Subject: Parcel drone for mountain villages

Hello,

We fly medicine, hot meals and lab samples to villages that lose their road several times a winter. We need an electric multirotor parcel drone for this and would take about 100 a year.

The load is one size-80 parcel box, 320 x 260 x 200 mm, weighing up to 5 kg. It has to stay level fore and aft while the aircraft pitches up to 20 degrees either way. One person loads it while the drone stands on its own feet. At the far end there may be nobody, so it must leave the box on the ground by itself, with a fall of no more than 100 mm. A power failure must not release the box.

With the full load we need 33 minutes in the air. All-up take-off mass must stay below 25 kg, which is the limit of our licence. If one motor stops, the aircraft must still come down under control with the box aboard. We fly in rain. Before anyone reaches in, they must be able to make the rotors dead by hand.

It travels in a van bay 1.7 m long, 1.2 m wide and 0.5 m high, propeller blades not counted. One person gets it in and out of that state.

This is a working machine in the middle of the market: not a toy, and not priced like a manned aircraft part. You would build it in your own light-metal workshop. We know you have nobody who lays up composites, and 100 a year will not pay for hardened moulds.

Please tell us plainly where a target is doubtful.

Regards,
Flight operations

## Design

The licence and the van set the outline. A 25 kg aircraft needs 245 N just to hover, and I want about twice that at full throttle. The van leaves 1.7 x 1.2 m for the frame.

**How many rotors, and where**

Four rotors are the simplest. With the 29 inch propellers I have in mind, each would hover at 61 N out of an estimated 80 N, and one dead motor brings the aircraft down. Six hover at 41 N each and give 1.96 times the weight. With one out and its opposite idled, the other four carry 61 N each, still inside 80 N. Six also need less power: the same lift from four discs costs about 1.22 times as much.

A regular six-armed star with rotors 800 mm from the centre is 1,698 mm long but 1,484 mm wide, so arms would have to fold there too, and all six meet in the middle, where the box has to hang. I use two fore-and-aft rails at x = ±400 mm instead, each with a motor at both ends (y = ±700) and one arm at its middle that carries the outer motor at x = ±800. Only two arms fold. The closest discs are 800 mm apart and 737 mm across, which leaves 63 mm.

The motors are bought direct-drive outrunners, rated 1.5 N m and 3.2 N m at peak. The estimated need is 1.5 in hover and 2.9 at full thrust. Hover leaves nothing in hand, so their heating has to be worked out.

**Energy**

Hover at full load takes about 2,600 W. Four 6-cell 17 Ah packs would hold 4 x 22.2 x 17 = 1,510 Wh, or 35 minutes to empty. With a fifth kept in reserve that is 28 minutes, 5 too few. I take 21 Ah packs of the same size, in denser, dearer cells that keep them at 2 kg each. Four hold 4 x 22.2 x 21 = 1,865 Wh, or 43 minutes to empty. At 5 C each pair gives 105 A, against 90 A at full thrust. Two packs save 4 kg but last only about 28 minutes to empty. So it is four packs, 8 kg, two on each side of the parcel, wired as two series pairs in parallel at 44.4 V.

**Frame**

Rails and arms are 30 x 0.8 mm tube in 7075, sawn and drilled in jigs. Bought carbon tube would save about 0.2 kg on the two rails, not enough to bring that material into a metal shop. Full thrust at a corner puts 80 N x 0.526 m = 42 N m into the rail at the spar. At the middle, where a wire port pierces both walls, that gives about 90 MPa, a fifth of 7075's yield. The port's notch, the twist and fatigue are still to be added.

Two 25 mm spars join the rails through milled 6061 split clamps. Four M3 at 0.5 N m give about 3.3 kN, which holds 20 N m at a friction of 0.2. The middle rotor twists the rail with 80 x 0.4 = 32 N m. Each spar clamp sees half of that, 16 N m, and a fifth less preload or friction would let it slip, so these clamps need more grip. The clamp at the arm's root would slip in any case, so a hollow dowel keys it through the rail's wire port. Where the corner motors' wires enter the rail, a bonded 7075 sleeve carries the twist round the ports.

The fold is a milled 7075 fork and knuckle on a 6 mm pin, with an M6 lock screw on the far side. At 2.5 N m the screw pulls with about 2.1 kN. Disc springs on the pin add 1.3 N m of friction, meant to keep the folded arm put in the van, which has to be tried on the road. Eight turns free it.

**Keeping the box level, and letting it go**

The box hangs in a cradle on two 608 bearings. A free pendulum is tempting, but the centre of a full box lies only 10 mm below the pivot. With nothing to stop it, a load 30 mm off centre would tip the cradle by more than 45 degrees. A servo therefore levels it through a 1:1 pushrod. That load asks 5 x 9.81 x 0.03 = 1.5 N m, and the servo is rated 3.2 N m. Travel is ±25 degrees, with rubber stops one degree beyond.

For the release I first think of two trapdoors. Each would be some 160 mm deep, and its hinge is only 72 mm above the ground. Narrow ledges work: each reaches 24 mm under an end of the box and, hanging open, still clears the ground by about 37 mm. Each has its own servo, crank and link. Shut, the crank lies 8 degrees past dead centre on a stop, so the parcel's weight holds it there without power. Opening first lifts the box 0.6 mm: 24.5 N x 0.6 mm over 8 degrees averages 0.1 N m, against a rating of 1.2.

The box goes in through a lid in the back, which also covers the packs. After release the aircraft climbs off over it.

**Skin and inner plates**

Injection moulds are out at 100 a year. The shells, lid, pods and radomes are vacuum-formed ASA, which needs only simple tools, and their openings are routed afterwards. The main shells are 1.2 mm and stand on posts, so they carry air loads and not the frame's. Ribs and trays are laser-cut aluminium, folded where they need flanges. Cradle posts, hinge blocks and motor mounts are milled; shafts and housings are turned.

The lid lies on a foam seal over a gutter that spills at the wing tips. The bay is open below, so the power board is varnished and the pods have drains.

**Wiring**

The power board sits in the tail and the flight controller in the nose, away from the heavy currents. Each motor has its own 30 A fuse and switch, and its speed controller is inside the motor mount. Motor wires run inside rails and arms, with slack at the folds. The cradle's wires cross in a loop near its pivot.

**Assembly and service**

Collars and ribs slide onto the spars, and the collars are pinned while their glue sets. Trays, cradle and side frames follow, then motors and most of the wiring, the belly, the packs and remaining wires, the back and last the propellers. Packs come out through the lid, the outer one first. A speed controller comes out from below after three cover screws and two of its own.

**Check against the brief**

- Box size: met. The bay is 326 x 266 mm, 3 mm clear on each side.
- Payload of 5 kg: not shown. The ledges' strength in a hard landing must be calculated.
- Level to 20 degrees: met for range, at ±25. Roll is not levelled, and a top-heavy or off-centre box will not hang level if the servo loses power.
- Loading by one person: open. The box goes in from above, but the loader stands among the propellers, so this waits for a stop button outside their ring.
- Fall below 100 mm: met, 67 mm on flat ground.
- No release on power loss: met by the over-centre cranks.
- 33 minutes: not shown yet. With a fifth of the packs kept in reserve I expect 60 x 0.8 x 1,865 / 2,600 = 34.4 minutes. That is only 4 % over, before cold packs and thin mountain air. Both must be allowed for, and the hover power must be measured before the packs are ordered.
- Below 25 kg: not shown yet. The target for aircraft and packs is 18 kg, but my tally with wires is 19, so 24 kg loaded. That leaves 1 kg for the boom and the stiffer tubes with their clamps, whose weights are still to be worked out. The first one must be weighed.
- One motor out: to be tested. The lift is there for a short descent, at 1.5 x 61 / 41 = 2.2 N m a motor against 1.5 rated, but independent control of heading is not. A controlled descent can do without it: four rotors still set lift, roll and pitch, and two turn each way, so their torques cancel at 2 x 2.2 - 2 x 2.2 = 0. The flight controller lets the heading go, and the aircraft may turn on its way down. How long the motors bear that torque must come from the same heating sum. To be flown before anyone relies on it.
- Rain: to be tested.
- Rotors dead by hand: missed. A button on the tail cuts all six drives and the servos, and is locked out in the air. It lies inside the ring of propellers, so they must be stopped from the hand controller before anyone reaches for it. It must move to a folding boom that ends outside the ring. The rear discs reach 1,068 mm from the middle and the tail only 345, so the boom has to be over 720 mm long; its hinge, lock and wire are still to be worked out. The button opens its circuit when pressed, so that a broken wire stops the drives on the ground; if it closed the circuit instead, a broken wire would disable it unseen. A short can still disable it, so it has to be tried before each flight.
- Van bay: met as drawn, 1,498 x 1,056 x 440 mm folded. The boom and larger tubes must fit in it too.
- One person folding it: to be tried. The last of the lock screw's torque needs a small bar.
- Cost: not costed. Parts and hours at 100 a year must be priced before release.

The weak spot that worries me most is vibration. I estimate a bending mode of the middle arms near 35 Hz, about the rotor speed of an empty hover. Tube walls up to 2 mm would only move it to the loaded hover speed. Rails and arms need a larger diameter that lifts it above every hover speed, to be worked out with heavier clamps and mounts. I buy balanced motors and propellers, and plan a tap test before the first flight.

The model below has neither the boom nor the larger tubes yet. Both hold up its release.

design.py (build123d, millimetres) builds the pieces and their assembly, and ends with product, the parts list, where each made piece names the folder of its shop programs. Its other words: bodies: what moves as one, the first standing still; joins: how the copies of a body hold; joints: a tree, each at 0 in the pose drawn; stops: copies that meet at the end of a range; loops: pins that close a linkage; order: each copy with the way it comes from, and how far; show: about six seconds of the product at work; slings: cloth or cord fast to two bodies; bends: pressed aside as the other moves; yearly: how many are made in a year; spec: the ratings, loads, sizes and flows of such a product; drives: what moves each axis; tools: tool points with their payload; balances: it walks, flies, swims or balances; harnesses: wires and cables with their ends, holds and runs, cut to length. Part 1 of 4:

FILE: design.py
"""Six-rotor parcel drone: two tube side frames, a wing-shaped body, a levelling cradle and two release ledges."""
import functools
import math

from build123d import *


# Heights are counted from the rails' axes. The nose lies at -y; copy 1 of a pair is the left one, at -x.
RAIL_Z = 205
RAIL_X = 400
CORNER_Y = 700
MIDDLE_X = 800
HEIGHT = 440
SIDES = (-1, 1)
CORNERS = [(sx, sy) for sy in SIDES for sx in SIDES]
M3_CLEAR, M4_CLEAR, CLINCH_HOLE = 3.4, 4.5, 4.2
BOND = 0.15  # glue gap, on the diameter
LEAD_IN = 0.5
SINK_HOLE, SINK_D = 3.5, 6.3  # for countersunk screws ISO 14581 M3

TUBE_D, SPAR_D, LEG_D, TUBE_WALL = 30, 25, 14, 0.8
SPAR_Y = 174
CABLE_Y = 128  # where the drives' wires pass the outer rib
PORT_D, LINER_X = 18, 9.8  # nylon sleeves keep the wires off the ports' edges
RAIL_PORTS, DOUBLER_Y, DOUBLER_L, DOUBLER_D = (96, 140), 78, 80, 33.5  # the corner drives' wires enter the rail through a bonded doubler
# Spring pins place and clock the bonded joints of spars and arms
PIN_D, LONG_PIN, SHORT_PIN, PIN_EDGE = 3, 30, 4, 14

# Split clamps on the rails; four M3 at 0.5 N m close each. The ears stay apart on a drawn tube at its lower limit
SADDLE_L, ARM_SADDLE_L = 28, 36
SADDLE_BACK, SADDLE_EAR, CAP_EAR, CAP_WALL, SPLIT = 18, 7, 9, 2.5, 0.5
EAR_X, CLAMP_SCREW_X, CLAMP_SCREW_EDGE = 25, 19.5, 5
SPAR_PLUG = 28
LEG_Y, LEG_SPLAY, LEG_SEAT, LEG_SOCKET, LEG_SOCKET_D = 270, 2, 20, 50, 18
FOOT_D, FOOT_L = 17, 35
LEG_END = (RAIL_Z - FOOT_D / 2) / math.cos(math.radians(LEG_SPLAY))

# Fold of the middle arms
FOLD_X, FOLD = 470, 95
FOLD_PIN_Y, FOLD_PIN_D, FOLD_EYE, FORK_H, TONGUE_H = 25, 6, 7, 30, 14
FOLD_FLANGE, FOLD_D, FOLD_BORE = 13, 33, 20
# Four disc springs, each 1 high when free, press a bush on the tongue with 600 N: 1.3 N m of friction keep the arm folded
FOLD_PIN_L, FOLD_BUSH_D, DISC, DISC_FITTED, DISCS = 35, 9, (12.5, 6.2, 0.7), 0.8, 4
FORK_PLUG, FORK_PLUG_D, ROOT_D, KNUCKLE_L = 26, 28, 32, 43
LOCK_Y, LOCK_THREAD, LOCK_STEM, LOCK_HEAD, LOCK_HEAD_D, LOCK_CAPTIVE = -26, 8, 32, 12, 15, 4
LOCK_SEAT_D, LOCK_STEM_D, LOCK_RING, LOCK_GAP, TOMMY_HOLE = 9, 12, 1.5, 1.2, 5  # O-ring 9 x 1.5, squeezed by a fifth, keeps the screw from shaking loose

# Motor mount; its x runs from the motor's axis toward the tube. Two M3 at 0.5 N m close its clamp
MOUNT_W, MOUNT_WALL, MOUNT_NOSE, MOUNT_TOP, MOUNT_ROOF, MOUNT_FLOOR = 36, 1.5, -22, 12, 9, -16
MOUNT_BAY, MOUNT_BODY, MOUNT_SEAT, MOUNT_END, SLEEVE_D = 47, 54, 56, 100, 33.5
LUG_X, LUG_Z, LUG_W, LUG_L, LUG_TOP, SLIT = (70, 92), 21.5, 14, 11, 26, 2
LUG_FOOT, SLIT_SAW, SLIT_END = SLEEVE_D / 2 + 1.5, 40, (MOUNT_BODY, 34)
MOUNT_BORE, MOUNT_PORT = TUBE_D + 0.1, 21  # takes a drawn tube at its upper limit
KEY_X, KEY_HOLE = 81, 3.1  # a screw from each side enters the tube: it sets the rotor's axis upright and keeps the mount on
COVER_HOLES, COVER_T = [(-36, 0), (50.5, -13.5), (50.5, 13.5)], 0.8
LEAD_X, LEAD_Z, LEAD_SLOT = -25, 8, (24, 10)  # passes the motor's three leads and their plug
ESC, ESC_X, ESC_TOP, ESC_FOOT, ESC_SCREW_X = (48, 26, 12), 18, 6, 1.5, 17
# Its sockets, from the middle of its top, as name: (plug, mouth, way out along x, width, height, depth)
ESC_SOCKETS = {"supply": ("XT60", (24, 0, -5.5), 1, 15.9, 8.6, 8.2), "phases": ("MR60", (-8, 0, -16.6), -1, 19.4, 8.4, 8.2), "pulse": ("JST GH 2", (10, 0, -15.5), 1, 4.2, 4.6, 3.2)}

# Outrunner 98 x 32 and 29 inch folding propeller
MOTOR_D, MOTOR_H, STATOR_D, MOTOR_PCD, PROP_PCD, MOTOR_SHAFT = 98, 32, 90, 35, 23, 12
MOTOR_BEARINGS = (3, 20)
HUB_H, BLADE_BOLT = 14, 26
BLADE = [(39, 22, 0, 7), (62, 38, 17, 6), (95, 60, 20, 5.5), (140, 68, 16, 5), (200, 61, 12, 4), (270, 48, 9, 3), (330, 33, 7.5, 2.2), (368, 12, 7, 1.4)]  # radius, chord, pitch angle, thickness

COLLAR_T, COLLAR_D, COLLAR_H, COLLAR_POST, COLLAR_HOLE = 8, 30, 20, 21, (12, 15)
RIB_T, BAY_X, OUTER_X = 1.5, 196, 338
BAY_RIB = [(-195, -24), (-195, 36), (-100, 82), (0, 100), (42, 100), (48, 92), (98, 92), (150, 70), (216, 24), (216, 0), (184, -21), (96, -38), (0, -56), (-148, -48)]
BAY_WINDOWS = [[(-82, -16), (-30, -16), (-6, 4), (-6, 62), (-82, 62)], [(6, 4), (30, -16), (60, -16), (60, 24), (82, 24), (82, 62), (6, 62)],
               [(-184, 27), (-106, 27), (-106, 64)], [(106, -24), (142, -16), (142, 50), (106, 50)]]
RIB_TIES = [(-95, 71), (0, 76), (125, 64), (85, 6)]  # bridges for cable ties
BAY_GROMMET, GROMMET_HOLE, GROMMET_BORE = (202, 12), 19, 15
PACK_NOTCH, NOTCH_TURN = (170, 40), 55  # the pack leads drop in from above, plugs and all
OUTER_RIB = [(-192, -14), (-192, 14), (-180, 21), (180, 21), (192, 14), (192, -14), (180, -20), (124, -20), (96, -36), (-96, -36), (-124, -20), (-180, -20)]
TRAY_T, TRAY_Z, TRAY_Y, TRAY_SCREW_Y, TRAY_SCREW_Z = 1.2, -38, 102, (-88, -48, 48, 88), -28
PACK_TRAY_T, TRAY_STOPS = 1.5, (110, 126)  # the front stop stands between the pod's tabs
DECK_X = 84
NOSE_Z, NOSE_Y, CAMERA_FOLD, CAMERA_RISE = -72, (-250, -182), 70, 25
TAIL_Z, TAIL_Y = -26, (190, 300)
SHELF_Y, SHELF_POST_X, SHELF_POST, SHELF_W, SHELF_T, STOP_X, GASKET_T = 284, 38, 60, 28, 4, 20, 4
DECK_POSTS, DECK_POST = [(sx * 72, -220 + sy * 22) for sx, sy in CORNERS], 60

# Lid and seams are sealed against rain; the parcel bay is open below, and the power board is varnished
SHELL_WALL, TIP_X, SKIRT, SEAM, BLEND = 1.2, 380, 4, 0.6, 5
# x, y of the nose, y of the tail
PLAN = [(0, -356, 345), (50, -340, 336), (100, -304, 310), (160, -276, 262), (210, -259, 231), (280, -235, 213), (340, -214, 205), (380, -201, 200), (392, -197, 198)]
# The polygon that each half section is faired into: height at the nose, y and height of the front corner, of the rear corner, height at the tail
BACK = [(16, -10, 146, 130, 140, 32), (15, -10, 146, 130, 139, 32), (20, -15, 146, 128, 136, 32), (29, -35, 141, 120, 132, 34), (27, -50, 118, 118, 110, 32),
        (20, -70, 87, 120, 80, 28), (19, -110, 48, 120, 48, 23), (22, -150, 22, 150, 22, 22), (17, -155, 17, 155, 17, 17)]
BELLY = [(30, -235, 133, 60, 120, 30), (29, -230, 125, 60, 114, 31), (27, -215, 107, 50, 104, 27), (26, -195, 101, 40, 96, 16), (24, -170, 89, 50, 78, 13),
         (22, -150, 69, 80, 60, 15), (23, -150, 49, 120, 47, 19), (22, -150, 22, 150, 22, 22), (17, -155, 17, 155, 17, 17)]
LID = [(66, -160), (175, -152), (343, -114), (343, 114), (175, 150)]  # right half of the top opening
SILL_IN, SILL_OUT, SILL_GAP, SILL_FOOT, SEAL_T = 7, 12, 1.5, 34, 2  # a sill laps under the lid's seam; its foam seal is squeezed by a quarter
SEAM_LAP = 5  # of the rubber strip behind each shell's edge
LID_OPEN = 100
# Two check cords come taut as the lid meets its stop, and keep wind and hands from levering the hinges out of the skin
CORD_D, CORD_AT, CORD_EYE_D, CORD_EYE_T, CORD_EYE_L, CORD_BARREL_D, WASHER = 2, (-28, 27), 7, 0.8, 10, 3.4, (7, 3.2, 0.5)
CORD_SLACK, CORD_SLACK_Z, CORD_BEND = [(210, 10), (210, -89), (245, -89), (245, -40)], 47.5, 10  # as it lies on the inner pack
BAY_OPENING = (388, 368)
HINGE_X, HINGE_Z, HINGE_SLOPE, HINGE_AXIS, HINGE_HOLES, STRIP_T = 43, 90.5, 20, 5, (24, 26), 2
LATCH_X, LATCH_Y, LATCH_Z, LID_MAGNET, LID_SENSOR_Z = 183, 67, 108, (190, 30), 94
LATCH_D, LATCH_L, LATCH_HEAD, SPINDLE_D, SPINDLE_SQUARE = 12, 9, 16, 7, 4.5
CAM_L, CAM_W, CAM_T, CAM_TOP = 22, 9, 0.8, -9.2
KEEPER_T, KEEPER_HOLES, KEEPER_NOTCH, KEEPER_RAMP = 1.5, (24, 84), 0.4, 2.5
WELL_Z = 42  # floor of the well round the stop button
RADOME_AT, RADOME_WAY, RADOME_R, RADOME_SUNK = (274, -30, 85), (0.47, -0.1, 1), 50, 4
POD_Y, POD_TURN, POD, POD_WALL, POD_GAP, POD_EARS = -110, 15, (52, 96, 58), 1, 2, [(-31, 92), (31, 92)]
POD_TAB, POD_TAB_W, POD_LUG_R = (63, -112.5), 10, 4.5  # two tabs of the battery tray carry the pod by a lug on each side
POD_DRAINS, POD_DRAIN_D = [(0, 0), (0, -18)], 6  # its lowest points in hover and in cruise
LAMP_AT = (328, -184, -44)
AERIALS = [(-360, 100, -43), (214, 130, -55)]
CAMERA_LAND = 32  # from the camera's foot to the face of its recess
BEZEL, BEZEL_T, WINDOW_D = (56, 26), 2, 20
TIP_T = 1.5
OUTER_POST_X = OUTER_X + RIB_T + COLLAR_T / 2
# Posts that carry the shells: x, y, height of the foot, length
UPPER_POSTS = [*((sx * OUTER_POST_X, sy * (SPAR_Y - COLLAR_POST), COLLAR_H, 8) for sx, sy in CORNERS),
               *((sx * (DECK_X + COLLAR_T / 2), sy * (SPAR_Y + COLLAR_POST), COLLAR_H, 40 if sy < 0 else 70) for sx, sy in CORNERS)]
LOWER_POSTS = [*((x, y, -z, length) for x, y, z, length in UPPER_POSTS[:4]),
               *((sx * 73, -220, NOSE_Z - TRAY_T, 15) for sx in SIDES), *((sx * 40, 258, TAIL_Z - TRAY_T, 15) for sx in SIDES)]

# Cradle; its sizes count from the pivot
PARCEL = (320, 260, 200)  # Japanese size-80 box
PIVOT_Z, PARCEL_FLOOR, SWING, TILT = -28, -110, 25, 5
CHEEK_X, CHEEK_T, CHEEK_TOP, CHEEK_FOOT = 163, 2, 14, -108
GUIDE_Y, GUIDE_W, GUIDE_T = 133, 12, 10
GUIDE_SCREW_Z, BRACE_SCREW_Z, BRACE_T = (-95, -85, -9), (-19, 1), 1.5
STUB_D, STUB_NECK, STUB_PCD, STUB_FLANGE, STUB_FLANGE_D, STUB_PILOT, BEARING_X = 8.004, 11, 19, 4, 26, 10, 187  # bearing 608: 8 x 22 x 7
HOUSING_D, HOUSING_BORE, HOUSING_PCD, HOUSING_FLANGE, HOUSING_FLANGE_D = 27, 21.99, 38, 2.5, 47
CRANK, LEVEL_SERVO, BALL_X, PUSHROD_L, PUSHROD_D, PUSHROD_END = 25, (-128, -2), 178, 105, 6, 16
BALL_SPACER = 2  # keeps the rod end's shank off the servo's horn
STOP_R, STOP_D, BUFFER_X, STOP_EAR = 116, 12, 175, (18, 16)  # an ear of each cheek meets a buffer outside the bay
FLARE, FLARE_L = 30, 12  # the cheeks' tops lead in a parcel that comes 9 aside
LEDGE_X, LEDGE_Z, LEDGE_EDGE, LEDGE_T, LEDGE_Y, SPINE, SPINE_TOP = 171, -105, 136, 2.5, 132.9, 8, 1
LEVER, LEVER_T, HORN, RELEASE_AXIS = (184.5, -108.5), 4, 14, (181, -68)
# Shut, the horn lies past dead centre on its stop, and the parcel's weight keeps it there without power
OVER_CENTRE, HORN_TIP = 8, 3.5
HORN_WAY = Vector(LEVER[0] - RELEASE_AXIS[0], 0, LEVER[1] - RELEASE_AXIS[1]).normalized().rotate(Axis.Y, -OVER_CENTRE)
KNEE = (RELEASE_AXIS[0] + HORN * HORN_WAY.X, RELEASE_AXIS[1] + HORN * HORN_WAY.Z)
LINK = math.dist(LEVER, KNEE)
LEDGE_MAGNET, SENSOR_PITCH, SENSOR_Z, PARCEL_EYE = (-23, 128), 14, -97, (75, -76)
MAGNET_D, MAGNET_H = 6, 3
CHEEK_TIES = [(40, -51), (24, -2)]

# Standard servo, 40 x 20 case, 25-tooth spline
SERVO_CASE, SERVO_MID, SERVO_HOLES, SERVO_UP, SERVO_DOWN, SERVO_EAR, HORN_TOP = (40.4, 20), -10.1, (49.5, 10), 10, 26.7, 2.5, 17
SERVO_Y = LEVER_T / 2 - HORN_TOP
POST_T, POST_FOOT, POST_END, POST_HALF = 6, 6.5, 9.5, 4
POST_Y = SERVO_Y + SERVO_EAR + POST_T / 2

# Electrics
PACK, PACK_X, STRAP_X, PACK_SOCKET = (64, 200, 77), (236, 301), 14, (-10, 100, 66)  # the socket is in the rear end, far from the compasses
BOARD, BOARD_Y, BOARD_T, BOARD_POST, BOARD_HOLES = (158, 76), 229, 2, 8, [(x, y) for x in (-74, 0, 74) for y in (-33, 33)]
# The power board's plugs, with the net on each pin
IO_NETS = ["GND", *(f"PWM{k}" for k in range(1, 7)), "GND", "LEVEL", "RELEASE_L", "RELEASE_R", "GND", "SHUT_L", "SHUT_R", "PARCEL", "LID", "STOP", "VSENSE", "TX", "RX", "SBUS", "GND",
           "LANDED", "AMPS1", "AMPS2", "GND"]
PLUGS = {
    "J1": ["GND", "PACK1"], "J2": ["GND", "PACK2"],  # left and right pair of packs
    **{f"J{k + 2}": [f"RETURN{k}", f"DRIVE{k}"] for k in range(1, 7)},  # the six drives
    "J9": ["PWM1", "GND", "PWM2", "GND", "PWM3", "GND"], "J10": ["PWM4", "GND", "PWM5", "GND", "PWM6", "GND"],
    "J11": IO_NETS, "J12": ["+5VA", "GND"], "J13": ["+5VB", "GND", "+5VB", "GND"],  # to the nose
    "J14": ["+7V4", "GND", "RELEASE_L", "+5VS", "GND", "SHUT_L"], "J15": ["+7V4", "GND", "RELEASE_R", "+5VS", "GND", "SHUT_R", "+5VS", "GND", "PARCEL"],
    "J16": ["GND", "+7V4", "LEVEL"], "J17": ["+5VS", "GND", "LID"], "J18": ["STOP", "GND"], "J19": ["+5VR", "TX", "RX", "GND"], "J20": ["+5VR", "SBUS", "GND"],
}
# Cased units: size, then each socket in the top as name: (plug, x, y, width of its mouth)
UNITS = {
    "Flight controller": ((84, 44, 17), {"power 1": ("CLIK-Mate 2", 34, 13, 5.6), "power 2": ("CLIK-Mate 2", 24, 13, 5.6), "io": ("JST PHD 2x13", 2, 13, 28.4),
                                         "gnss left": ("JST GH 4", -34, 0, 6.8), "gnss right": ("JST GH 4", 34, 0, 6.8), "lamp": ("JST GH 3", 34, -15, 5.6),
                                         "range": ("JST GH 4", 12, -15, 6.8), "link": ("JST GH 3", -12, -15, 5.6), "beacon": ("JST GH 4", -34, -15, 6.8)}),
    "Link computer": ((84, 56, 20), {"power": ("JST PA 2", 34, 10, 6.6), "link": ("JST GH 3", 10, -21, 5.6), "modem": ("JST GH 4", 34, -8, 6.8),
                                     "front camera": ("JST GH 4", -8, -21, 6.8), "down camera": ("JST GH 4", -30, -21, 6.8)}),
    "LTE modem": ((38, 56, 12), {"usb": ("JST GH 4", 6, -8, 6.8), "aerial": ("U.FL", 8, 16, 3.6)}),
    "ID beacon": ((20, 32, 10), {"can": ("JST GH 4", 0, -8, 6.8)}),
    "Telemetry radio": ((22, 24, 10), {"data": ("JST GH 4", 0, -7, 6.8), "aerial": ("U.FL", 0, 7, 3.6)}),
    "Receiver": ((22, 24, 8), {"data": ("JST GH 3", 0, -7, 5.6), "aerial": ("U.FL", 6, 7, 3.6)}),
}
DAMPER_H = 8
JACKS = {"Aerial jack": 10, "Long aerial jack": 13}  # barrels that leave the SMA plug its 5.54 beyond panel and nut
EYE_PITCH, DOWN_EYES = 34, [(-22, -219), (22, -219)]


# ---------------------------------------------------------------- features that many pieces share

def rod(d, z0, z1, mode=Mode.ADD):
    with Locations((0, 0, (z0 + z1) / 2)):
        Cylinder(d / 2, abs(z1 - z0), mode=mode)


def bore(d, z0, z1):
    rod(d, z0, z1, Mode.SUBTRACT)


def lead_in(d, z, way=1):
    """Chamfers the mouth of a bore at z that opens toward way."""
    with Locations(Location((0, 0, z - way * LEAD_IN / 2), (90 - 90 * way, 0, 0))):
        Cone(d / 2, d / 2 + LEAD_IN, LEAD_IN, mode=Mode.SUBTRACT)


def cross_holes(d, way, points, reach=FOLD_D):
    """Holes along way through both walls of a tube or socket."""
    with Locations(*(at(p, way) for p in points)):
        bore(d, -reach, reach)


def slab(xs, ys, zs, mode=Mode.ADD):
    with Locations(tuple(sum(ends) / 2 for ends in (xs, ys, zs))):
        Box(*(abs(b - a) for a, b in (xs, ys, zs)), mode=mode)


def rounded(points, radius):
    """A polygon with round corners."""
    area = sum(a[0] * b[1] - a[1] * b[0] for a, b in zip(points, [*points[1:], points[0]]))
    with BuildSketch() as outline:
        Polygon(*(points if area > 0 else points[::-1]), align=None)
        fillet(outline.vertices(), radius)
    return outline.sketch


def pear(large, small, length):
    """Two circles of these radii, the small one at x = length, joined by their tangents."""
    sin = (large - small) / length
    cos = math.sqrt(1 - sin * sin)
    with BuildSketch() as outline:
        Circle(large)
        with Locations((length, 0)):
            Circle(small)
        Polygon((large * sin, -large * cos), (length + small * sin, -small * cos), (length + small * sin, small * cos), (large * sin, large * cos), align=None)
    return outline.sketch


def holes(d, points):
    with Locations(*points):
        Circle(d / 2, mode=Mode.SUBTRACT)


def circle(pcd, count, start=0):
    return [(pcd / 2 * math.cos(a), pcd / 2 * math.sin(a)) for a in (math.radians(start + 360 * k / count) for k in range(count))]


def turned(*profile):
    """Revolves the (radius, z) corners about z."""
    with BuildSketch(Plane.XZ) as section:
        Polygon(*profile, align=None)
    revolve(section.sketch, Axis.Z)


def flange_plane(fold, t):
    """Outer face of a flange, from the end of its bend. A fold is x, y, heading, length and angle at the floor's edge; the inside radius is t."""
    x, y, heading, _, angle = fold
    return Plane(Pos(x, y, 2 * t) * Rot(0, 0, heading - 90) * Rot(angle, 0, 0) * Pos(0, 0, -2 * t))


def bend(fold, t):
    x, y, heading, length, angle = fold
    edge = Pos(x, y, 2 * t) * Rot(0, 0, heading - 90)
    with BuildSketch(Plane(edge * Pos(0, 0, -1.5 * t) * Rot(90, 0, 0))) as section:
        Rectangle(length, t)
    revolve(section.sketch, Axis.X.located(edge), angle)


def at(origin, z_dir=(0, 0, 1), x_dir=None):
    return Plane(origin, x_dir=x_dir, z_dir=z_dir).location


DOWN = (0, 0, -1)
SERVO_EARS = [(SERVO_MID + sx * SERVO_HOLES[0] / 2, sy * SERVO_HOLES[1] / 2) for sx, sy in CORNERS]
RIB_SCREWS = [(sy * (SPAR_Y - COLLAR_HOLE[0]), sz * COLLAR_HOLE[1]) for sz, sy in CORNERS]


# ---------------------------------------------------------------- side frames

RAIL_L = 2 * (CORNER_Y - MOUNT_SEAT)
ARM_L = MIDDLE_X - MOUNT_SEAT - FOLD_X - FOLD_FLANGE
SPAR_L = 2 * (RAIL_X - SADDLE_BACK)
LEG_L = round(LEG_END - LEG_SEAT, 1)
RAIL_KEYS = [(0, s * (CORNER_Y - KEY_X), 0) for s in SIDES]
ARM_KEY = ARM_L + MOUNT_SEAT - KEY_X
SPAR_PINS = sorted(SPAR_L / 2 + s * x for s in SIDES for x in (DECK_X + COLLAR_T / 2, BAY_X + RIB_T + COLLAR_T / 2, OUTER_POST_X, SPAR_L / 2 - PIN_EDGE))


def tube(d, length):
    with BuildPart() as part:
        with BuildSketch():
            Circle(d / 2)
            Circle(d / 2 - TUBE_WALL, mode=Mode.SUBTRACT)
        extrude(amount=length)
    return part.part


def make_rail():
    with BuildPart() as rail:
        with Locations(at((0, -RAIL_L / 2, 0), (0, 1, 0), (0, 0, 1))):
            add(tube(TUBE_D, RAIL_L))
        with Locations(Plane.YZ):
            bore(PORT_D, -TUBE_D, TUBE_D)  # the middle drive's wires cross here
            with Locations(*((y, 0) for y in RAIL_PORTS)):
                bore(PORT_D, -TUBE_D, 0)
        cross_holes(KEY_HOLE, (1, 0, 0), RAIL_KEYS)
    return rail.part


def make_rail_doubler():
    """Carries the middle rotor's torque round the wire ports"""
    with BuildPart() as doubler:
        rod(DOUBLER_D, 0, DOUBLER_L)
        bore(TUBE_D + BOND, 0, DOUBLER_L)
        lead_in(TUBE_D + BOND, 0, -1)
        with Locations(*(at((0, 0, y - DOUBLER_Y), (1, 0, 0)) for y in RAIL_PORTS)):
            bore(PORT_D, 0, DOUBLER_D)
    return doubler.part


def make_arm():
    with BuildPart() as arm:
        add(tube(TUBE_D, ARM_L))
        cross_holes(PIN_D, (1, 0, 0), [(0, 0, PIN_EDGE)])
        cross_holes(KEY_HOLE, (1, 0, 0), [(0, 0, ARM_KEY)])
    return arm.part


def make_spar():
    with BuildPart() as spar:
        add(tube(SPAR_D, SPAR_L))
        cross_holes(PIN_D, (1, 0, 0), [(0, 0, z) for z in SPAR_PINS])
    return spar.part


def make_leg():
    return tube(LEG_D, LEG_L)


def clamp_screws(length):
    return [(sx * CLAMP_SCREW_X, sy * (length / 2 - CLAMP_SCREW_EDGE)) for sx, sy in CORNERS]


def saddle(length, back):
    """The tapped half of a split clamp round a rail along y, with a flat back for its socket."""
    flank = TUBE_D / 2 + 2
    with BuildPart() as part:
        with BuildSketch(Plane.XZ) as profile:
            half = [(EAR_X, SPLIT), (EAR_X, SADDLE_EAR), (flank, SADDLE_EAR), (back / 2, SADDLE_BACK)]
            Polygon(*half, *((-x, z) for x, z in half[::-1]), align=None)
            fillet([v for v in profile.vertices() if abs(abs(v.X) - flank) < 0.01], 3.2)
            Circle(TUBE_D / 2, mode=Mode.SUBTRACT)
        extrude(amount=length / 2, both=True)
        with Locations(*clamp_screws(length)):
            bore(3, 0, SADDLE_BACK)
    return part.part


def cap(length):
    with BuildPart() as part:
        with BuildSketch(Plane.XZ) as profile:
            Circle(TUBE_D / 2 + CAP_WALL)
            Rectangle(2 * EAR_X, 2 * CAP_EAR)
            fillet([v for v in profile.vertices() if abs(v.X) < CLAMP_SCREW_X and v.Y < -1], 3.2)
            Circle(TUBE_D / 2, mode=Mode.SUBTRACT)
            with Locations((0, TUBE_D / 2 - SPLIT)):
                Rectangle(3 * EAR_X, TUBE_D, mode=Mode.SUBTRACT)
        extrude(amount=length / 2, both=True)
        with Locations(*clamp_screws(length)):
            bore(M3_CLEAR, 0, -SADDLE_BACK)
    return part.part


def make_clamp_cap():
    return cap(SADDLE_L)


def make_port_cap():
    with BuildPart() as part:
        add(cap(ARM_SADDLE_L))
        bore(PORT_D, 0, -TUBE_D)
    return part.part


def make_leg_saddle():
    with BuildPart() as part:
        add(saddle(SADDLE_L, LEG_SOCKET_D + 2))
        rod(LEG_SOCKET_D, SADDLE_BACK, LEG_SOCKET)
        bore(LEG_D + BOND, LEG_SEAT, LEG_SOCKET)
        lead_in(LEG_D + BOND, LEG_SOCKET)
    return part.part


SPAR_PLUG_D = SPAR_D - 2 * TUBE_WALL - 0.3  # glue gap in a raw tube's bore
SPAR_PLUG_BORE = 20


def make_spar_saddle():
    with BuildPart() as part:
        add(saddle(SADDLE_L, SPAR_D + 3))
        rod(SPAR_PLUG_D, SADDLE_BACK, SADDLE_BACK + SPAR_PLUG)
        chamfer(part.edges().sort_by(Axis.Z)[-1], LEAD_IN)
        bore(SPAR_PLUG_BORE, SADDLE_BACK - 1, SADDLE_BACK + SPAR_PLUG)
        cross_holes(PIN_D, (0, 1, 0), [(0, 0, SADDLE_BACK + PIN_EDGE)])
    return part.part


ROOT_END = FOLD_X - FOLD_FLANGE - RAIL_X


def make_arm_saddle():
    with BuildPart() as part:
        add(saddle(ARM_SADDLE_L, ROOT_D + 1))
        rod(ROOT_D, SADDLE_BACK, ROOT_END)
        bore(FORK_PLUG_D, SADDLE_BACK + 2, ROOT_END)
        lead_in(FORK_PLUG_D, ROOT_END)
        bore(PORT_D, 0, ROOT_END)
        cross_holes(PIN_D, (0, 1, 0), [(0, 0, ROOT_END - PIN_EDGE)])
    return part.part


DOWEL_D, DOWEL_BORE, DOWEL_L, DOWEL_RIM_D, DOWEL_RIM = PORT_D - 0.1, 15, 9.7, 21, 1.5


def make_port_dowel():
    """Keys the arm saddle to the rail against the middle rotor's 32 N m; the wires pass through it"""
    r, hole = DOWEL_D / 2, DOWEL_BORE / 2
    with BuildPart() as dowel:
        turned((hole, -DOWEL_L), (r - LEAD_IN, -DOWEL_L), (r, LEAD_IN - DOWEL_L), (r, 0), (DOWEL_RIM_D / 2, 0), (DOWEL_RIM_D / 2, DOWEL_RIM), (hole, DOWEL_RIM))
    return dowel.part


FOLD_RELIEF = FOLD_EYE * math.tan(math.radians(FOLD / 2))  # the reliefs' edges meet when the arm is folded
FOLD_SLOT_Y, FOLD_CORNER, TONGUE_HALF = 12, 3.1, TONGUE_H / 2 - 0.05


def fold_half(way):
    """Flange and eye of a half of the fold. The arm lies along x, the halves meet at x = 0, and this one reaches toward way."""
    rear = FOLD_PIN_Y + FOLD_EYE
    with BuildPart() as part:
        with BuildSketch(Plane.YZ):
            add(pear(FOLD_D / 2, FOLD_EYE, -LOCK_Y), rotation=180)
            Polygon((0, -FOLD_D / 2), (FOLD_D / 2, -FORK_H / 2), (rear, -FORK_H / 2), (rear, FORK_H / 2), (FOLD_D / 2, FORK_H / 2), (0, FOLD_D / 2), align=None)
            Circle(FOLD_BORE / 2, mode=Mode.SUBTRACT)
        extrude(amount=FOLD_FLANGE, both=True)
        with BuildSketch() as plan:
            with Locations((way * FOLD_FLANGE / 2, rear - 40)):
                Rectangle(FOLD_FLANGE, 80)
            with Locations((0, FOLD_PIN_Y)):
                Circle(FOLD_EYE)
            fillet(plan.vertices().sort_by_distance((0, FOLD_PIN_Y - FOLD_EYE))[0], FOLD_CORNER)
        extrude(amount=FOLD_D, both=True, mode=Mode.INTERSECT)
        with Locations((0, FOLD_PIN_Y)):
            bore(FOLD_PIN_D, -FORK_H, FORK_H)
    return part.part


def make_fold_fork():
    with BuildPart() as fork:
        add(fold_half(-1))
        with BuildSketch(Plane.YZ.offset(-FOLD_RELIEF)):
            with Locations((FOLD_SLOT_Y + 15, 0)):
                RectangleRounded(30, TONGUE_H, FOLD_CORNER)
        extrude(amount=2 * FOLD_FLANGE, mode=Mode.SUBTRACT)
        with Locations(Plane.YZ):
            rod(FORK_PLUG_D - BOND, -FOLD_FLANGE - FORK_PLUG, -FOLD_FLANGE)
        chamfer(fork.edges().sort_by(Axis.X)[0], LEAD_IN)
        with Locations(Plane.YZ):
            bore(FORK_PLUG_D - 4, -FOLD_FLANGE - FORK_PLUG, -FOLD_FLANGE + 2)
            with Locations((LOCK_Y, 0)):
                bore(6, -FOLD_FLANGE, 0)
        with Locations((0, FOLD_PIN_Y)):
            bore(FOLD_BUSH_D, 0, FORK_H)
        cross_holes(PIN_D, (0, 1, 0), [(-FOLD_FLANGE - PIN_EDGE, 0, 0)])
    return fork.part


FOLD_BUSH_L = round(FOLD_PIN_L - DISCS * DISC_FITTED - FORK_H / 2 - TONGUE_HALF, 2)
FOLD_BUSH, FOLD_BUSH_EDGE = (FOLD_BUSH_D - 0.04, FOLD_PIN_D + 0.1), 0.3


def make_friction_bush():
    """Slides in one eye of the fork and bears on the tongue"""
    r, hole = (d / 2 for d in FOLD_BUSH)
    with BuildPart() as bush:
        turned((hole, 0), (r - FOLD_BUSH_EDGE, 0), (r, FOLD_BUSH_EDGE), (r, FOLD_BUSH_L), (hole, FOLD_BUSH_L))
    return bush.part


def make_fold_knuckle():
    with BuildPart() as knuckle:
        add(fold_half(1))
        with BuildSketch(Plane.YZ.offset(FOLD_RELIEF)):
            with Locations(*((FOLD_SLOT_Y + 15, s * (TONGUE_HALF + 10)) for s in SIDES)):
                RectangleRounded(30, 20, FOLD_CORNER)
        extrude(amount=-2 * FOLD_FLANGE, mode=Mode.SUBTRACT)
        with Locations(Plane.YZ):
            rod(FOLD_D, FOLD_FLANGE, KNUCKLE_L)
            bore(TUBE_D + BOND, FOLD_FLANGE, KNUCKLE_L)
            lead_in(TUBE_D + BOND, KNUCKLE_L)
            with Locations((LOCK_Y, 0)):
                bore(6, 0, FOLD_FLANGE)  # a few turns of M6 keep the lock screw captive
                bore(6.6, 0, FOLD_FLANGE - LOCK_CAPTIVE)
        cross_holes(PIN_D, (0, 1, 0), [(FOLD_FLANGE + PIN_EDGE, 0, 0)])
    return knuckle.part


def make_lock_screw():
    tip, top, head = -FOLD_FLANGE - LOCK_THREAD, LOCK_STEM + LOCK_HEAD, LOCK_HEAD_D / 2
    seat, stem = LOCK_SEAT_D / 2, LOCK_STEM_D / 2
    with BuildPart() as screw:
        turned((0, tip), (2.3, tip), (3, tip + 0.7), (3, -FOLD_FLANGE), (2.3, -FOLD_FLANGE), (2.3, 0), (seat, 0), (seat, LOCK_GAP), (stem, LOCK_GAP), (stem, LOCK_STEM),
               (head - 1, LOCK_STEM), (head, LOCK_STEM + 1), (head, top), (0, top))
        with Locations(at((0, 0, top - LOCK_HEAD / 2), (1, 0, 0))):
            bore(TOMMY_HOLE, -head, head)  # for a bar: 2.5 N m press the fold shut with twice its peak load
    return screw.part


ESC_SCREWS = [(ESC_X + s * ESC_SCREW_X, 0) for s in SIDES]


def make_motor_mount():
    with BuildPart() as mount:
        with BuildSketch(Plane.YZ.offset(MOUNT_BODY)) as sleeve:
            Circle(SLEEVE_D / 2)
            Rectangle(LUG_W, LUG_TOP, align=(Align.CENTER, Align.MIN))
            fillet(sleeve.vertices().filter_by_position(Axis.Y, 5, SLEEVE_D / 2), 5.1)
            y, z = circle(SLEEVE_D, 1, 33)[0]
            half = [(y, -z), (MOUNT_W / 2, -3.2), (MOUNT_W / 2, 3.2), (y, z)]  # seats of the key screws
            Polygon(*half, *((-u, -v) for u, v in half), align=None)
        extrude(amount=MOUNT_END - MOUNT_BODY)
        with BuildSketch(Plane.XZ):
            with Locations((MOUNT_END, LUG_FOOT - 20)):
                Rectangle(2 * MOUNT_END, 40)
            with Locations(*((x, LUG_TOP - 5) for x in LUG_X)):
                Rectangle(LUG_L, 10)
        extrude(amount=SLEEVE_D, both=True, mode=Mode.INTERSECT)
        with BuildSketch(Plane.XY.offset(MOUNT_FLOOR)):
            with Locations((MOUNT_NOSE, 0)):
                Circle(MOUNT_W / 2)
                Rectangle(MOUNT_BODY - MOUNT_NOSE, MOUNT_W, align=(Align.MIN, Align.CENTER))
        extrude(amount=MOUNT_TOP - MOUNT_FLOOR)
        with BuildSketch(Plane.XY.offset(MOUNT_FLOOR)) as bay:  # room for the speed controller
            with Locations((MOUNT_NOSE, 0)):
                Circle(MOUNT_W / 2 - MOUNT_WALL)
                Rectangle(MOUNT_BAY - MOUNT_NOSE, MOUNT_W - 2 * MOUNT_WALL, align=(Align.MIN, Align.CENTER))
            holes(6.5, COVER_HOLES[:1])
            fillet([v for v in bay.vertices() if abs(v.X - MOUNT_NOSE) > 12], 3.2)
        extrude(amount=MOUNT_ROOF - MOUNT_FLOOR, mode=Mode.SUBTRACT)
        with BuildSketch(Plane.XY.offset(ESC_TOP)):  # pad that takes its heat
            with Locations((ESC_X, 0)):
                RectangleRounded(42, 16, 3)
        extrude(amount=MOUNT_ROOF - ESC_TOP)
        with BuildSketch(Plane.XY.offset(MOUNT_ROOF)):
            with Locations(*circle(MOTOR_PCD, 4, 45)):
                Circle(M4_CLEAR / 2)
            with Locations((LEAD_X, 0)):
                SlotOverall(*LEAD_SLOT, rotation=90)
        extrude(amount=LUG_TOP, mode=Mode.SUBTRACT)
        with BuildSketch(Plane.XZ):  # the slit opens the whole seat
            SlotCenterPoint((MOUNT_END, SLIT_END[1]), SLIT_END, SLIT_SAW)
        extrude(amount=SLIT / 2, both=True, mode=Mode.SUBTRACT)
        with Locations(Plane.YZ):
            bore(MOUNT_BORE, MOUNT_SEAT, MOUNT_END)
            lead_in(MOUNT_BORE, MOUNT_END)
            bore(MOUNT_PORT, MOUNT_BAY - 1, MOUNT_SEAT)
        cross_holes(3, (0, 1, 0), [(KEY_X, 0, 0)])
        with Locations(*ESC_SCREWS):
            bore(2.5, ESC_TOP, MOUNT_TOP)
        with Locations(*(at((x, 0, LUG_Z), (0, 1, 0)) for x in LUG_X)):
            bore(M3_CLEAR, 0, LUG_W)
            bore(3, -LUG_W, 0)
        with Locations(*COVER_HOLES):
            bore(2.5, MOUNT_FLOOR, MOUNT_FLOOR + 6.5)
            bore(2.05, MOUNT_FLOOR, MOUNT_FLOOR + 8)
    return mount.part


def make_mount_cover():
    with BuildPart() as cover:
        with BuildSketch() as plan:
            with Locations((MOUNT_NOSE, 0)):
                Circle(MOUNT_W / 2)
                Rectangle(MOUNT_BODY - MOUNT_NOSE - 0.3, MOUNT_W, align=(Align.MIN, Align.CENTER))
            fillet(plan.vertices().group_by(Axis.X)[-1], 2)
            holes(2.9, COVER_HOLES)
            with Locations((LEAD_X, 0)):
                SlotOverall(20, 3, rotation=90, mode=Mode.SUBTRACT)  # drain under the motor's leads, far from the plugs
        extrude(amount=COVER_T)
    return cover.part


# ---------------------------------------------------------------- inner frame

def make_collar():
    with BuildPart() as collar:
        with BuildSketch():
            Circle(COLLAR_D / 2)
            x, y = circle(COLLAR_D, 1, 110)[0]
            Polygon((x, -y), (9, -COLLAR_H), (COLLAR_POST + 4, -COLLAR_H), (COLLAR_POST + 4, COLLAR_H), (9, COLLAR_H), (x, y), align=None)
            Circle((SPAR_D + BOND) / 2, mode=Mode.SUBTRACT)
            with Locations((COLLAR_POST + 5, 0)):
                RectangleRounded(21, 14, 4, mode=Mode.SUBTRACT)
            holes(3, [(COLLAR_HOLE[0], s * COLLAR_HOLE[1]) for s in SIDES])
        extrude(amount=COLLAR_T / 2, both=True)
        for s in SIDES:
            lead_in(SPAR_D + BOND, s * COLLAR_T / 2, s)
        with Locations(*(at((COLLAR_POST, s * COLLAR_H, 0), (0, s, 0)) for s in SIDES)):
            bore(3, -8, 0)
            bore(2.5, -10, 0)
        cross_holes(PIN_D, (1, 0, 0), [(0, 0, 0)])
    return collar.part


def tie_bridges(points, turn=0):
    """Two slots with a bridge between them at each point."""
    with Locations(*(Location(p, turn) for p in points)):
        with GridLocations(0, 8, 1, 2):
            SlotOverall(6, 3, mode=Mode.SUBTRACT)


def stop_points():
    """Where the rubber stops stand on the bay rib: the cheeks' ears meet them one degree past its swing."""
    p = Vector(STOP_R, CHEEK_TOP + 2 * CHEEK_T + STOP_D / 2).rotate(Axis.Z, SWING + 1)
    return [(s * p.X, PIVOT_Z + p.Y) for s in SIDES]


HOUSING_SCREWS = [(y, PIVOT_Z + z) for y, z in circle(HOUSING_PCD, 3, 90)]
LEVEL_SCREWS = [(LEVEL_SERVO[0] + v, LEVEL_SERVO[1] + u) for u, v in SERVO_EARS]
TRAY_SCREWS = [(y, TRAY_SCREW_Z) for y in TRAY_SCREW_Y]
KEEPER_SCREWS = [(LATCH_Y + s * KEEPER_HOLES[0] / 2, KEEPER_HOLES[1]) for s in SIDES]
LID_SENSOR_SCREWS = [(LID_MAGNET[1] + s * SENSOR_PITCH / 2, LID_SENSOR_Z) for s in SIDES]


def make_bay_rib():
    with BuildPart() as rib:
        with BuildSketch():
            add(rounded(BAY_RIB, 8))
            for window in BAY_WINDOWS:
                add(rounded(window, 5), mode=Mode.SUBTRACT)
            holes(SPAR_D + 0.3, [(s * SPAR_Y, 0) for s in SIDES])
            holes(HOUSING_D + 0.2, [(0, PIVOT_Z)])
            holes(GROMMET_HOLE, [BAY_GROMMET, PACK_NOTCH])
            with Locations(Location(PACK_NOTCH, NOTCH_TURN)):
                Rectangle(30, GROMMET_HOLE, align=(Align.MIN, Align.CENTER), mode=Mode.SUBTRACT)
            holes(M3_CLEAR, RIB_SCREWS)
            holes(M4_CLEAR, stop_points())
            holes(CLINCH_HOLE, HOUSING_SCREWS + LEVEL_SCREWS + TRAY_SCREWS + KEEPER_SCREWS)
            holes(2.4, LID_SENSOR_SCREWS)
            with Locations((LEVEL_SERVO[0], LEVEL_SERVO[1] + SERVO_MID)):
                RectangleRounded(SERVO_CASE[1] + 0.5, SERVO_CASE[0] + 0.5, 1, mode=Mode.SUBTRACT)
            tie_bridges(RIB_TIES)
        extrude(amount=RIB_T)
    return rib.part


def make_outer_rib():
    with BuildPart() as rib:
        with BuildSketch():
            add(rounded(OUTER_RIB, 6))
            with GridLocations(74, 0, 3, 1):
                with Locations((0, -3)):
                    RectangleRounded(64, 28, 10, mode=Mode.SUBTRACT)
            holes(SPAR_D + 0.3, [(s * SPAR_Y, 0) for s in SIDES])
            holes(GROMMET_HOLE, [(s * CABLE_Y, 0) for s in SIDES])
            holes(M3_CLEAR, RIB_SCREWS)
            holes(CLINCH_HOLE, TRAY_SCREWS)
        extrude(amount=RIB_T)
    return rib.part


TRAY_X = (BAY_X + RIB_T + OUTER_X) / 2
TRAY_HALF = (OUTER_X - BAY_X - RIB_T) / 2 - 2 * PACK_TRAY_T
TRAY_FOLDS = [*((0, s * (TRAY_Y - PACK_TRAY_T), s * 90, stop, 90) for s, stop in zip(SIDES, TRAY_STOPS)), *((sx * TRAY_HALF, sy * 63, 90 - sx * 90, 68, 90) for sx, sy in CORNERS)]
# The pod's first ear lies on the tray's middle line, so that one hole serves either hand
POD_AT = (TRAY_X + Vector(POD_EARS[0]).rotate(Axis.Z, -POD_TURN).X, POD_Y)
POD_TABS = [(s * POD_TAB[0], POD_TAB[1]) for s in SIDES]


def pod_place(side):
    return Pos(side * POD_AT[0], POD_AT[1], TRAY_Z - PACK_TRAY_T - POD_GAP) * Rot(0, 0, side * POD_TURN) * Rot(0, 180, 0)


def pod_screws(side):
    return [*(tuple((pod_place(side) * Pos(ear)).position)[:2] for ear in POD_EARS), *((side * TRAY_X + x, y) for x, y in POD_TABS)]


# The two holes of each lug: one serves the left pod, the other the right
POD_LUGS = [[tuple((pod_place(side).inverse() * Pos(side * TRAY_X + x, y)).position)[:2] for side in SIDES] for x, y in POD_TABS]
POD_HOLES = [*POD_EARS, *POD_LUGS[0], *POD_LUGS[1]]


def make_battery_tray():
    """The packs lie on a mat at each end, where the folded edges carry them to the ribs."""
    t, (_, middle, _, length, _) = PACK_TRAY_T, TRAY_FOLDS[-1]
    with BuildPart() as tray:
        with BuildSketch():
            for stop, end in zip(TRAY_STOPS, (Align.MAX, Align.MIN)):
                Rectangle(stop, TRAY_Y - t, align=(Align.CENTER, end))
            Rectangle(2 * TRAY_HALF, 2 * middle + length)
            for s, tab in zip(SIDES, POD_TABS):
                SlotCenterPoint((s * (TRAY_HALF - POD_TAB_W / 2), t - TRAY_Y), tab, POD_TAB_W)
            with GridLocations(2 * TRAY_HALF, 0, 2, 1):
                RectangleRounded(8, 2 * middle - length, 3.5, mode=Mode.SUBTRACT)  # round the cradle's bearing
            for y, window in ((-57, 36), (35, 80)):
                with Locations((0, y)):
                    RectangleRounded(108, window, 14, mode=Mode.SUBTRACT)
            holes(CLINCH_HOLE, {(round(x - s * TRAY_X, 3), round(y, 3)) for s in SIDES for x, y in pod_screws(s)})
        extrude(amount=t)
        for fold in TRAY_FOLDS:
            bend(fold, t)
            with BuildSketch(flange_plane(fold, t)) as flange:
                Rectangle(fold[3], 15, align=(Align.CENTER, Align.MIN))
                fillet(flange.vertices().group_by(Axis.Y)[-1], 4)
                if fold[0]:
                    holes(M3_CLEAR, [(math.copysign(1, fold[0]) * (fold[1] - y), TRAY_SCREW_Z - TRAY_Z - t) for y in TRAY_SCREW_Y])
            extrude(amount=t)
    return tray.part


MAT_T, MAT_Y = 4, (-92, 92)


def make_battery_mat():
    with BuildPart() as mat:
        with BuildSketch():
            RectangleRounded(130, 16, 2)
        extrude(amount=MAT_T)
    return mat.part


DECK_HALF = DECK_X - 2 * TRAY_T
DECK_SCREW_Y = SPAR_Y + COLLAR_HOLE[0]
NOSE_FOLDS = [(0, NOSE_Y[0], -90, 46, CAMERA_FOLD), *((s * DECK_HALF, NOSE_Y[1] - 26, 90 - s * 90, 52, 90) for s in SIDES)]
TAIL_FOLDS = [(s * DECK_HALF, TAIL_Y[0] + 38, 90 - s * 90, 76, 90) for s in SIDES]


def deck_cheek(fold, floor_z, outline, window=None):
    """The side of a nose or tail tray, screwed to a collar. The outline is given as (y, z) in the aircraft."""
    way, end = -math.copysign(1, fold[0]), math.copysign(1, fold[1])
    flat = lambda points: [(way * (y - fold[1]), z - floor_z - TRAY_T) for y, z in points]
    with BuildSketch(flange_plane(fold, TRAY_T)) as cheek:
        add(rounded(flat(outline), 3))
        with Locations((0, -10)):
            Rectangle(200, 20, mode=Mode.SUBTRACT)
        if window:
            add(rounded(flat(window), 4), mode=Mode.SUBTRACT)
        holes(SPAR_D + 2, flat([(end * SPAR_Y, 0)]))
        holes(M3_CLEAR, flat([(end * DECK_SCREW_Y, s * COLLAR_HOLE[1]) for s in SIDES]))
    return cheek.sketch


def make_nose_tray():
    front, rear = NOSE_Y
    with BuildPart() as tray:
        with BuildSketch():
            with Locations((0, (front + rear) / 2 + 1)):
                Rectangle(2 * DECK_HALF - 4, rear - front - 2)
            with Locations((0, NOSE_FOLDS[1][1])):
                Rectangle(2 * DECK_HALF, NOSE_FOLDS[1][3])
            with Locations((0, front + 2)):
                Rectangle(NOSE_FOLDS[0][3], 4)
            holes(22, DOWN_EYES)
            holes(CLINCH_HOLE, DECK_POSTS + [p[:2] for p in LOWER_POSTS[4:6]] + [(x, y + s * EYE_PITCH / 2) for x, y in DOWN_EYES for s in SIDES])
        extrude(amount=TRAY_T)
        for fold in NOSE_FOLDS:
            bend(fold, TRAY_T)
        with BuildSketch(flange_plane(NOSE_FOLDS[0], TRAY_T)) as tab:
            Rectangle(NOSE_FOLDS[0][3], CAMERA_RISE + 14, align=(Align.CENTER, Align.MIN))
            fillet(tab.vertices().group_by(Axis.Y)[-1], 5)
            holes(CLINCH_HOLE, [(s * EYE_PITCH / 2, CAMERA_RISE) for s in SIDES])
        extrude(amount=TRAY_T)
        for fold in NOSE_FOLDS[1:]:
            toe = rear - fold[3]
            outline = [(rear, NOSE_Z - 5), (rear, -26), (rear + 2, -22), (rear + 2, 21), (-200, 21), (toe, -50), (toe, NOSE_Z - 5)]
            extrude(deck_cheek(fold, NOSE_Z, outline, [(-192, -60), (-192, -22), (-209, -22), (-226, -60)]), amount=TRAY_T)
    return tray.part


def make_tail_tray():
    front, rear = TAIL_Y
    heel = front + TAIL_FOLDS[0][3]
    with BuildPart() as tray:
        with BuildSketch():
            half = [(DECK_HALF, front), (DECK_HALF, heel), (DECK_HALF - 4, heel), (66, rear)]
            Polygon(*half, *((-x, y) for x, y in half[::-1]), align=None)
            with Locations(*((s * 37, 225) for s in SIDES)):
                RectangleRounded(56, 48, 8, mode=Mode.SUBTRACT)
            with Locations((0, 282)):
                SlotOverall(52, 18, mode=Mode.SUBTRACT)
            holes(CLINCH_HOLE, [(x, BOARD_Y + y) for x, y in BOARD_HOLES] + [p[:2] for p in LOWER_POSTS[6:]] + [(s * SHELF_POST_X, SHELF_Y) for s in SIDES])
        extrude(amount=TRAY_T)
        for fold in TAIL_FOLDS:
            bend(fold, TRAY_T)
            outline = [(front, TAIL_Z - 5), (front, -20), (180, -20), (180, 21), (200, 21), (heel, -14), (heel, TAIL_Z - 5)]
            extrude(deck_cheek(fold, TAIL_Z, outline), amount=TRAY_T)
    return tray.part


def make_avionics_deck():
    with BuildPart() as deck:
        with BuildSketch():
            RectangleRounded(156, 56, 5)
            RectangleRounded(50, 34, 8, mode=Mode.SUBTRACT)
            holes(M3_CLEAR, [(x, y - DECK_Y) for x, y in DECK_POSTS])
        extrude(amount=TRAY_T)
    return deck.part


DECK_Y = sum(y for _, y in DECK_POSTS) / 4


def make_tail_shelf():
    with BuildPart() as shelf:
        with BuildSketch():
            RectangleRounded(2 * SHELF_POST_X + 12, SHELF_W, 8)
            holes(M3_CLEAR, [(s * SHELF_POST_X, 0) for s in SIDES])
            holes(6.5, [(0, 0)])  # SMA bulkhead
            holes(16.2, [(STOP_X, 0)])
        extrude(amount=SHELF_T)
    return shelf.part


def make_well_gasket():
    """Closed-cell foam between shelf and shell, squeezed by 30 %: rain in the stop button's well stays off the power board."""
    with BuildPart() as gasket:
        with BuildSketch():
            with Locations((STOP_X / 2, 0)):
                SlotCenterToCenter(STOP_X, SHELF_W)
            holes(11, [(0, 0)])
            holes(19, [(STOP_X, 0)])
        extrude(amount=GASKET_T)
    return gasket.part


# ---------------------------------------------------------------- skin

def skin_row(x, side):
    """The sizes of the back (side 1) or the belly (side -1) at x, on smooth curves through the rows."""
    rows = [(*plan, *form) for plan, form in zip(PLAN, BACK if side > 0 else BELLY)]
    rows = [(-rows[1][0], *rows[1][1:]), *rows]
    k = min(max(i for i, row in enumerate(rows) if row[0] <= abs(x)), len(rows) - 2)
    before, a, b, after = rows[k - 1], rows[k], rows[k + 1], rows[min(k + 2, len(rows) - 1)]
    h = b[0] - a[0]
    t = (abs(x) - a[0]) / h
    return [(1 + 2 * t) * (1 - t) ** 2 * p + t * t * (3 - 2 * t) * q + h * t * (1 - t) * ((1 - t) * (q - o) / (b[0] - before[0]) - t * (r - p) / (after[0] - a[0]))
            for o, p, q, r in list(zip(before, a, b, after))[1:]]

def skin_point(x, t, side):
    """t runs from 0 at the nose to 4 at the tail, along four parabolas that fair the row's polygon."""
    nose, tail, lip, fore_y, fore_z, aft_y, aft_z, tail_lip = skin_row(x, side)
    net = [Vector(x, y, side * z) for y, z in ((nose, -SKIRT), (nose + lip / 6, lip), (fore_y, fore_z), (aft_y, aft_z), (tail - tail_lip / 6, tail_lip), (tail, -SKIRT))]
    ends = [net[0], net[1] * 0.7 + net[2] * 0.3, (net[2] + net[3]) / 2, net[3] * 0.3 + net[4] * 0.7, net[5]]
    k = min(max(int(t), 0), 3)
    t -= k
    return ends[k] * (1 - t) ** 2 + net[k + 1] * (2 * t * (1 - t)) + ends[k + 1] * t ** 2


SKIN_STATIONS = [PLAN[-1][0] * k / 11 for k in range(-11, 12)]
SKIN_STEPS = [k / 4 for k in range(17)]
SKIN_PACE = [3 * t + 4 * min(max(t - 1, 0), 2) for t in SKIN_STEPS]


@functools.cache
def skin_line(x, side, wall=0):
    """The half section at x, one wall inside the skin."""
    points = []
    for t in SKIN_STEPS:
        across, along = skin_point(x + 1, t, side) - skin_point(x - 1, t, side), skin_point(x, t + 0.01, side) - skin_point(x, t - 0.01, side)
        normal = across.cross(along).normalized() * side
        points.append(skin_point(x, t, side) - Vector(0, normal.Y, normal.Z * (0 < t < 4)) * (wall / (1 - normal.X ** 2)))
    return Edge.make_spline(points, parameters=SKIN_PACE)


def skin_loft(side, wall):
    lines = [skin_line(x, side, wall) for x in SKIN_STATIONS]
    return Solid.make_loft([Wire([line, Edge.make_line(line @ 1, line @ 0)]) for line in lines])


def land(place, size, reach, wall, flare=45):
    """The shape that forms a flat seat at place, whose z points out of the body: a recess (reach > 0) or a raised pad (reach < 0)."""
    grow = math.copysign(wall, reach) * math.tan(math.radians(45 - flare / 2))
    with BuildPart() as shape:
        for z, more in ((0, grow), (reach, grow + abs(reach) * math.tan(math.radians(flare)))):
            with BuildSketch(Plane(place).offset(z - wall)):
                if isinstance(size, tuple):
                    RectangleRounded(size[0] + 2 * more, size[1] + 2 * more, 10 + more)
                else:
                    Circle(size / 2 + more)
        loft(ruled=True)
        fillet(shape.faces().filter_by(Plane(place)).sort_by(SortBy.AREA)[0].edges(), BLEND + math.copysign(wall, reach))
    return shape.part


HINGE_SEAT = Pos(0, LID[0][1], HINGE_Z) * Rot(HINGE_SLOPE, 0, 0)
CAMERA_FOOT = Pos(0, 0, NOSE_Z - TRAY_T) * flange_plane(NOSE_FOLDS[0], TRAY_T).location * Pos(0, CAMERA_RISE) * Rot(0, 180, 0)
CAMERA_SEAT = CAMERA_FOOT * Pos(0, 0, CAMERA_LAND)
RADOME_SEATS = [at((s * RADOME_AT[0], *RADOME_AT[1:]), (s * RADOME_WAY[0], *RADOME_WAY[1:]), (s * RADOME_WAY[2], 0, -RADOME_WAY[0])) for s in SIDES]
GNSS_HOLE = Pos(-36, 0)
CORD_SEATS = [seat * Pos(CORD_AT[0], s * CORD_AT[1]) * Rot(0, 0, -90 * s) for s, seat in zip(SIDES, RADOME_SEATS)]
UPPER_SEATS = [at((x, y, z + length + SHELL_WALL)) for x, y, z, length in UPPER_POSTS]
LOWER_SEATS = [at((x, y, z - length - SHELL_WALL), DOWN) for x, y, z, length in LOWER_POSTS]


def hinge_screws(leaf):
    return [HINGE_SEAT * Pos(s * HINGE_X + k * HINGE_HOLES[0] / 2, leaf * HINGE_HOLES[1] / 2) for s in SIDES for k in SIDES]


# Drilled holes: place on the outer face, diameter
UPPER_HOLES = [*((p, M3_CLEAR) for p in UPPER_SEATS + hinge_screws(-1)), (at((0, SHELF_Y, WELL_Z)), 14), (at((STOP_X, SHELF_Y, WELL_Z)), 20)]
LID_HOLES = [*((p, M3_CLEAR) for p in hinge_screws(1) + CORD_SEATS), *((at((s * LATCH_X, LATCH_Y, LATCH_Z)), LATCH_D + 0.2) for s in SIDES), *((p * GNSS_HOLE, 10) for p in RADOME_SEATS)]
LOWER_HOLES = [*((p, M3_CLEAR) for p in LOWER_SEATS), *((at(p, DOWN), 6.5) for p in AERIALS), (at(LAMP_AT, DOWN), 10.2), (CAMERA_SEAT, WINDOW_D - 3)]


def half_body(side, wall, pads, recesses):
    """A half of the body, solid, one wall inside the skin, with its seats blended in."""
    with BuildPart() as body:
        add(skin_loft(side, wall))
        add(pads)
        add(recesses, mode=Mode.SUBTRACT)
        for seats, radius in ((pads, BLEND + wall), (recesses, BLEND - wall)):
            rims = max(body.faces(), key=lambda face: len(face.wires())).inner_wires()
            middles = [seat.center() for seat in seats]
            fillet([edge for middle in middles for edge in min(rims, key=lambda rim: (rim.center(CenterOf.MASS) - middle).length).edges()], radius)
    return body.part


@functools.cache
def back_body(wall):
    pads = [land(HINGE_SEAT, (2 * HINGE_X + 46, 46), -26, wall), *(land(p, 2 * RADOME_R + 6, -18, wall) for p in RADOME_SEATS)]
    recesses = [*(land(p, 12, 22, wall) for p in UPPER_SEATS), land(Pos(0, SHELF_Y, WELL_Z), (72, 28), 50, wall, 35),
                *(land(Pos(s * LATCH_X, (LATCH_Y + LID_MAGNET[1]) / 2 + 1, LATCH_Z), (22, 56), 36, wall, 40) for s in SIDES)]
    return half_body(1, wall, pads, recesses)


@functools.cache
def belly_body(wall):
    pads = [land(at(LAMP_AT, DOWN), 24, -34, wall, 22), *(land(at(p, DOWN), 16, -22, wall, 30) for p in AERIALS)]
    recesses = [*(land(p, 12, 30, wall, 35) for p in LOWER_SEATS), land(CAMERA_SEAT * Pos(0, -22), (76, 76), 70, wall, 25)]
    return half_body(-1, wall, pads, recesses)


@functools.cache
def half_shell(side):
    body = back_body if side > 0 else belly_body
    with BuildPart() as shell:
        add(body(0))
        slab((-TIP_X, TIP_X), (-500, 500), (side * SEAM / 2, side * 300), Mode.INTERSECT)
        add(body(SHELL_WALL), mode=Mode.SUBTRACT)
    return shell.part


def lid_outline(grow):
    with BuildSketch() as outline:
        add(rounded([*LID, *((-x, y) for x, y in LID[::-1])], 14))
        offset(amount=grow)
    return outline.sketch


def belly_openings():
    with BuildSketch() as openings:
        RectangleRounded(*BAY_OPENING, 12)
        with Locations(*(Location((s * POD_AT[0], POD_AT[1]), s * POD_TURN) for s in SIDES)):
            Ellipse(POD[0] + 3, POD[1] + 3)
        with Locations(*DOWN_EYES):
            Circle(12)
    return openings.sketch


def drilled(holes_list):
    for d in {d for _, d in holes_list}:
        with Locations(*(place for place, size in holes_list if size == d)):
            bore(d, -SHELL_WALL - 0.5, 0.5)


def make_upper_shell():
    with BuildPart() as shell:
        add(half_shell(1))
        extrude(lid_outline(SEAM), amount=200, mode=Mode.SUBTRACT)
        drilled(UPPER_HOLES)
    return shell.part


def make_lid():
    with BuildPart() as lid:
        add(half_shell(1))
        extrude(lid_outline(-SEAM), amount=200, mode=Mode.INTERSECT)
        drilled(LID_HOLES)
    return lid.part


def lid_band(inner, outer):
    """A strip along the lid's seam, clear of the hinge strip."""
    with BuildSketch() as band:
        add(lid_outline(outer))
        add(lid_outline(inner), mode=Mode.SUBTRACT)
        with Locations((0, LID[0][1] - 25.5)):
            RectangleRounded(2 * HINGE_X + 52, 40, 6, mode=Mode.SUBTRACT)
    return band.sketch


def under_skin(band, depth, thickness):
    """A layer that follows the back at this depth."""
    with BuildPart() as layer:
        add(back_body(depth))
        extrude(band, amount=200, mode=Mode.INTERSECT)
        add(back_body(depth + thickness), mode=Mode.SUBTRACT)
    return layer.part


SILL_DEPTH = SHELL_WALL + SILL_GAP


def make_lid_sill():
    """The lid lies on it; between seal and tape it is a gutter that spills at the wing's tips"""
    with BuildPart() as sill:
        add(under_skin(lid_band(-SILL_IN, SILL_OUT), SILL_DEPTH, SHELL_WALL))
        split(bisect_by=Plane.XY.offset(SILL_FOOT))
    return sill.part


def make_sill_tape():
    return under_skin(lid_band(1.5, SILL_OUT - 0.5), SHELL_WALL, SILL_GAP)


def make_lid_seal():
    return under_skin(lid_band(0.5 - SILL_IN, -1.5), SILL_DEPTH - SEAL_T, SEAL_T)
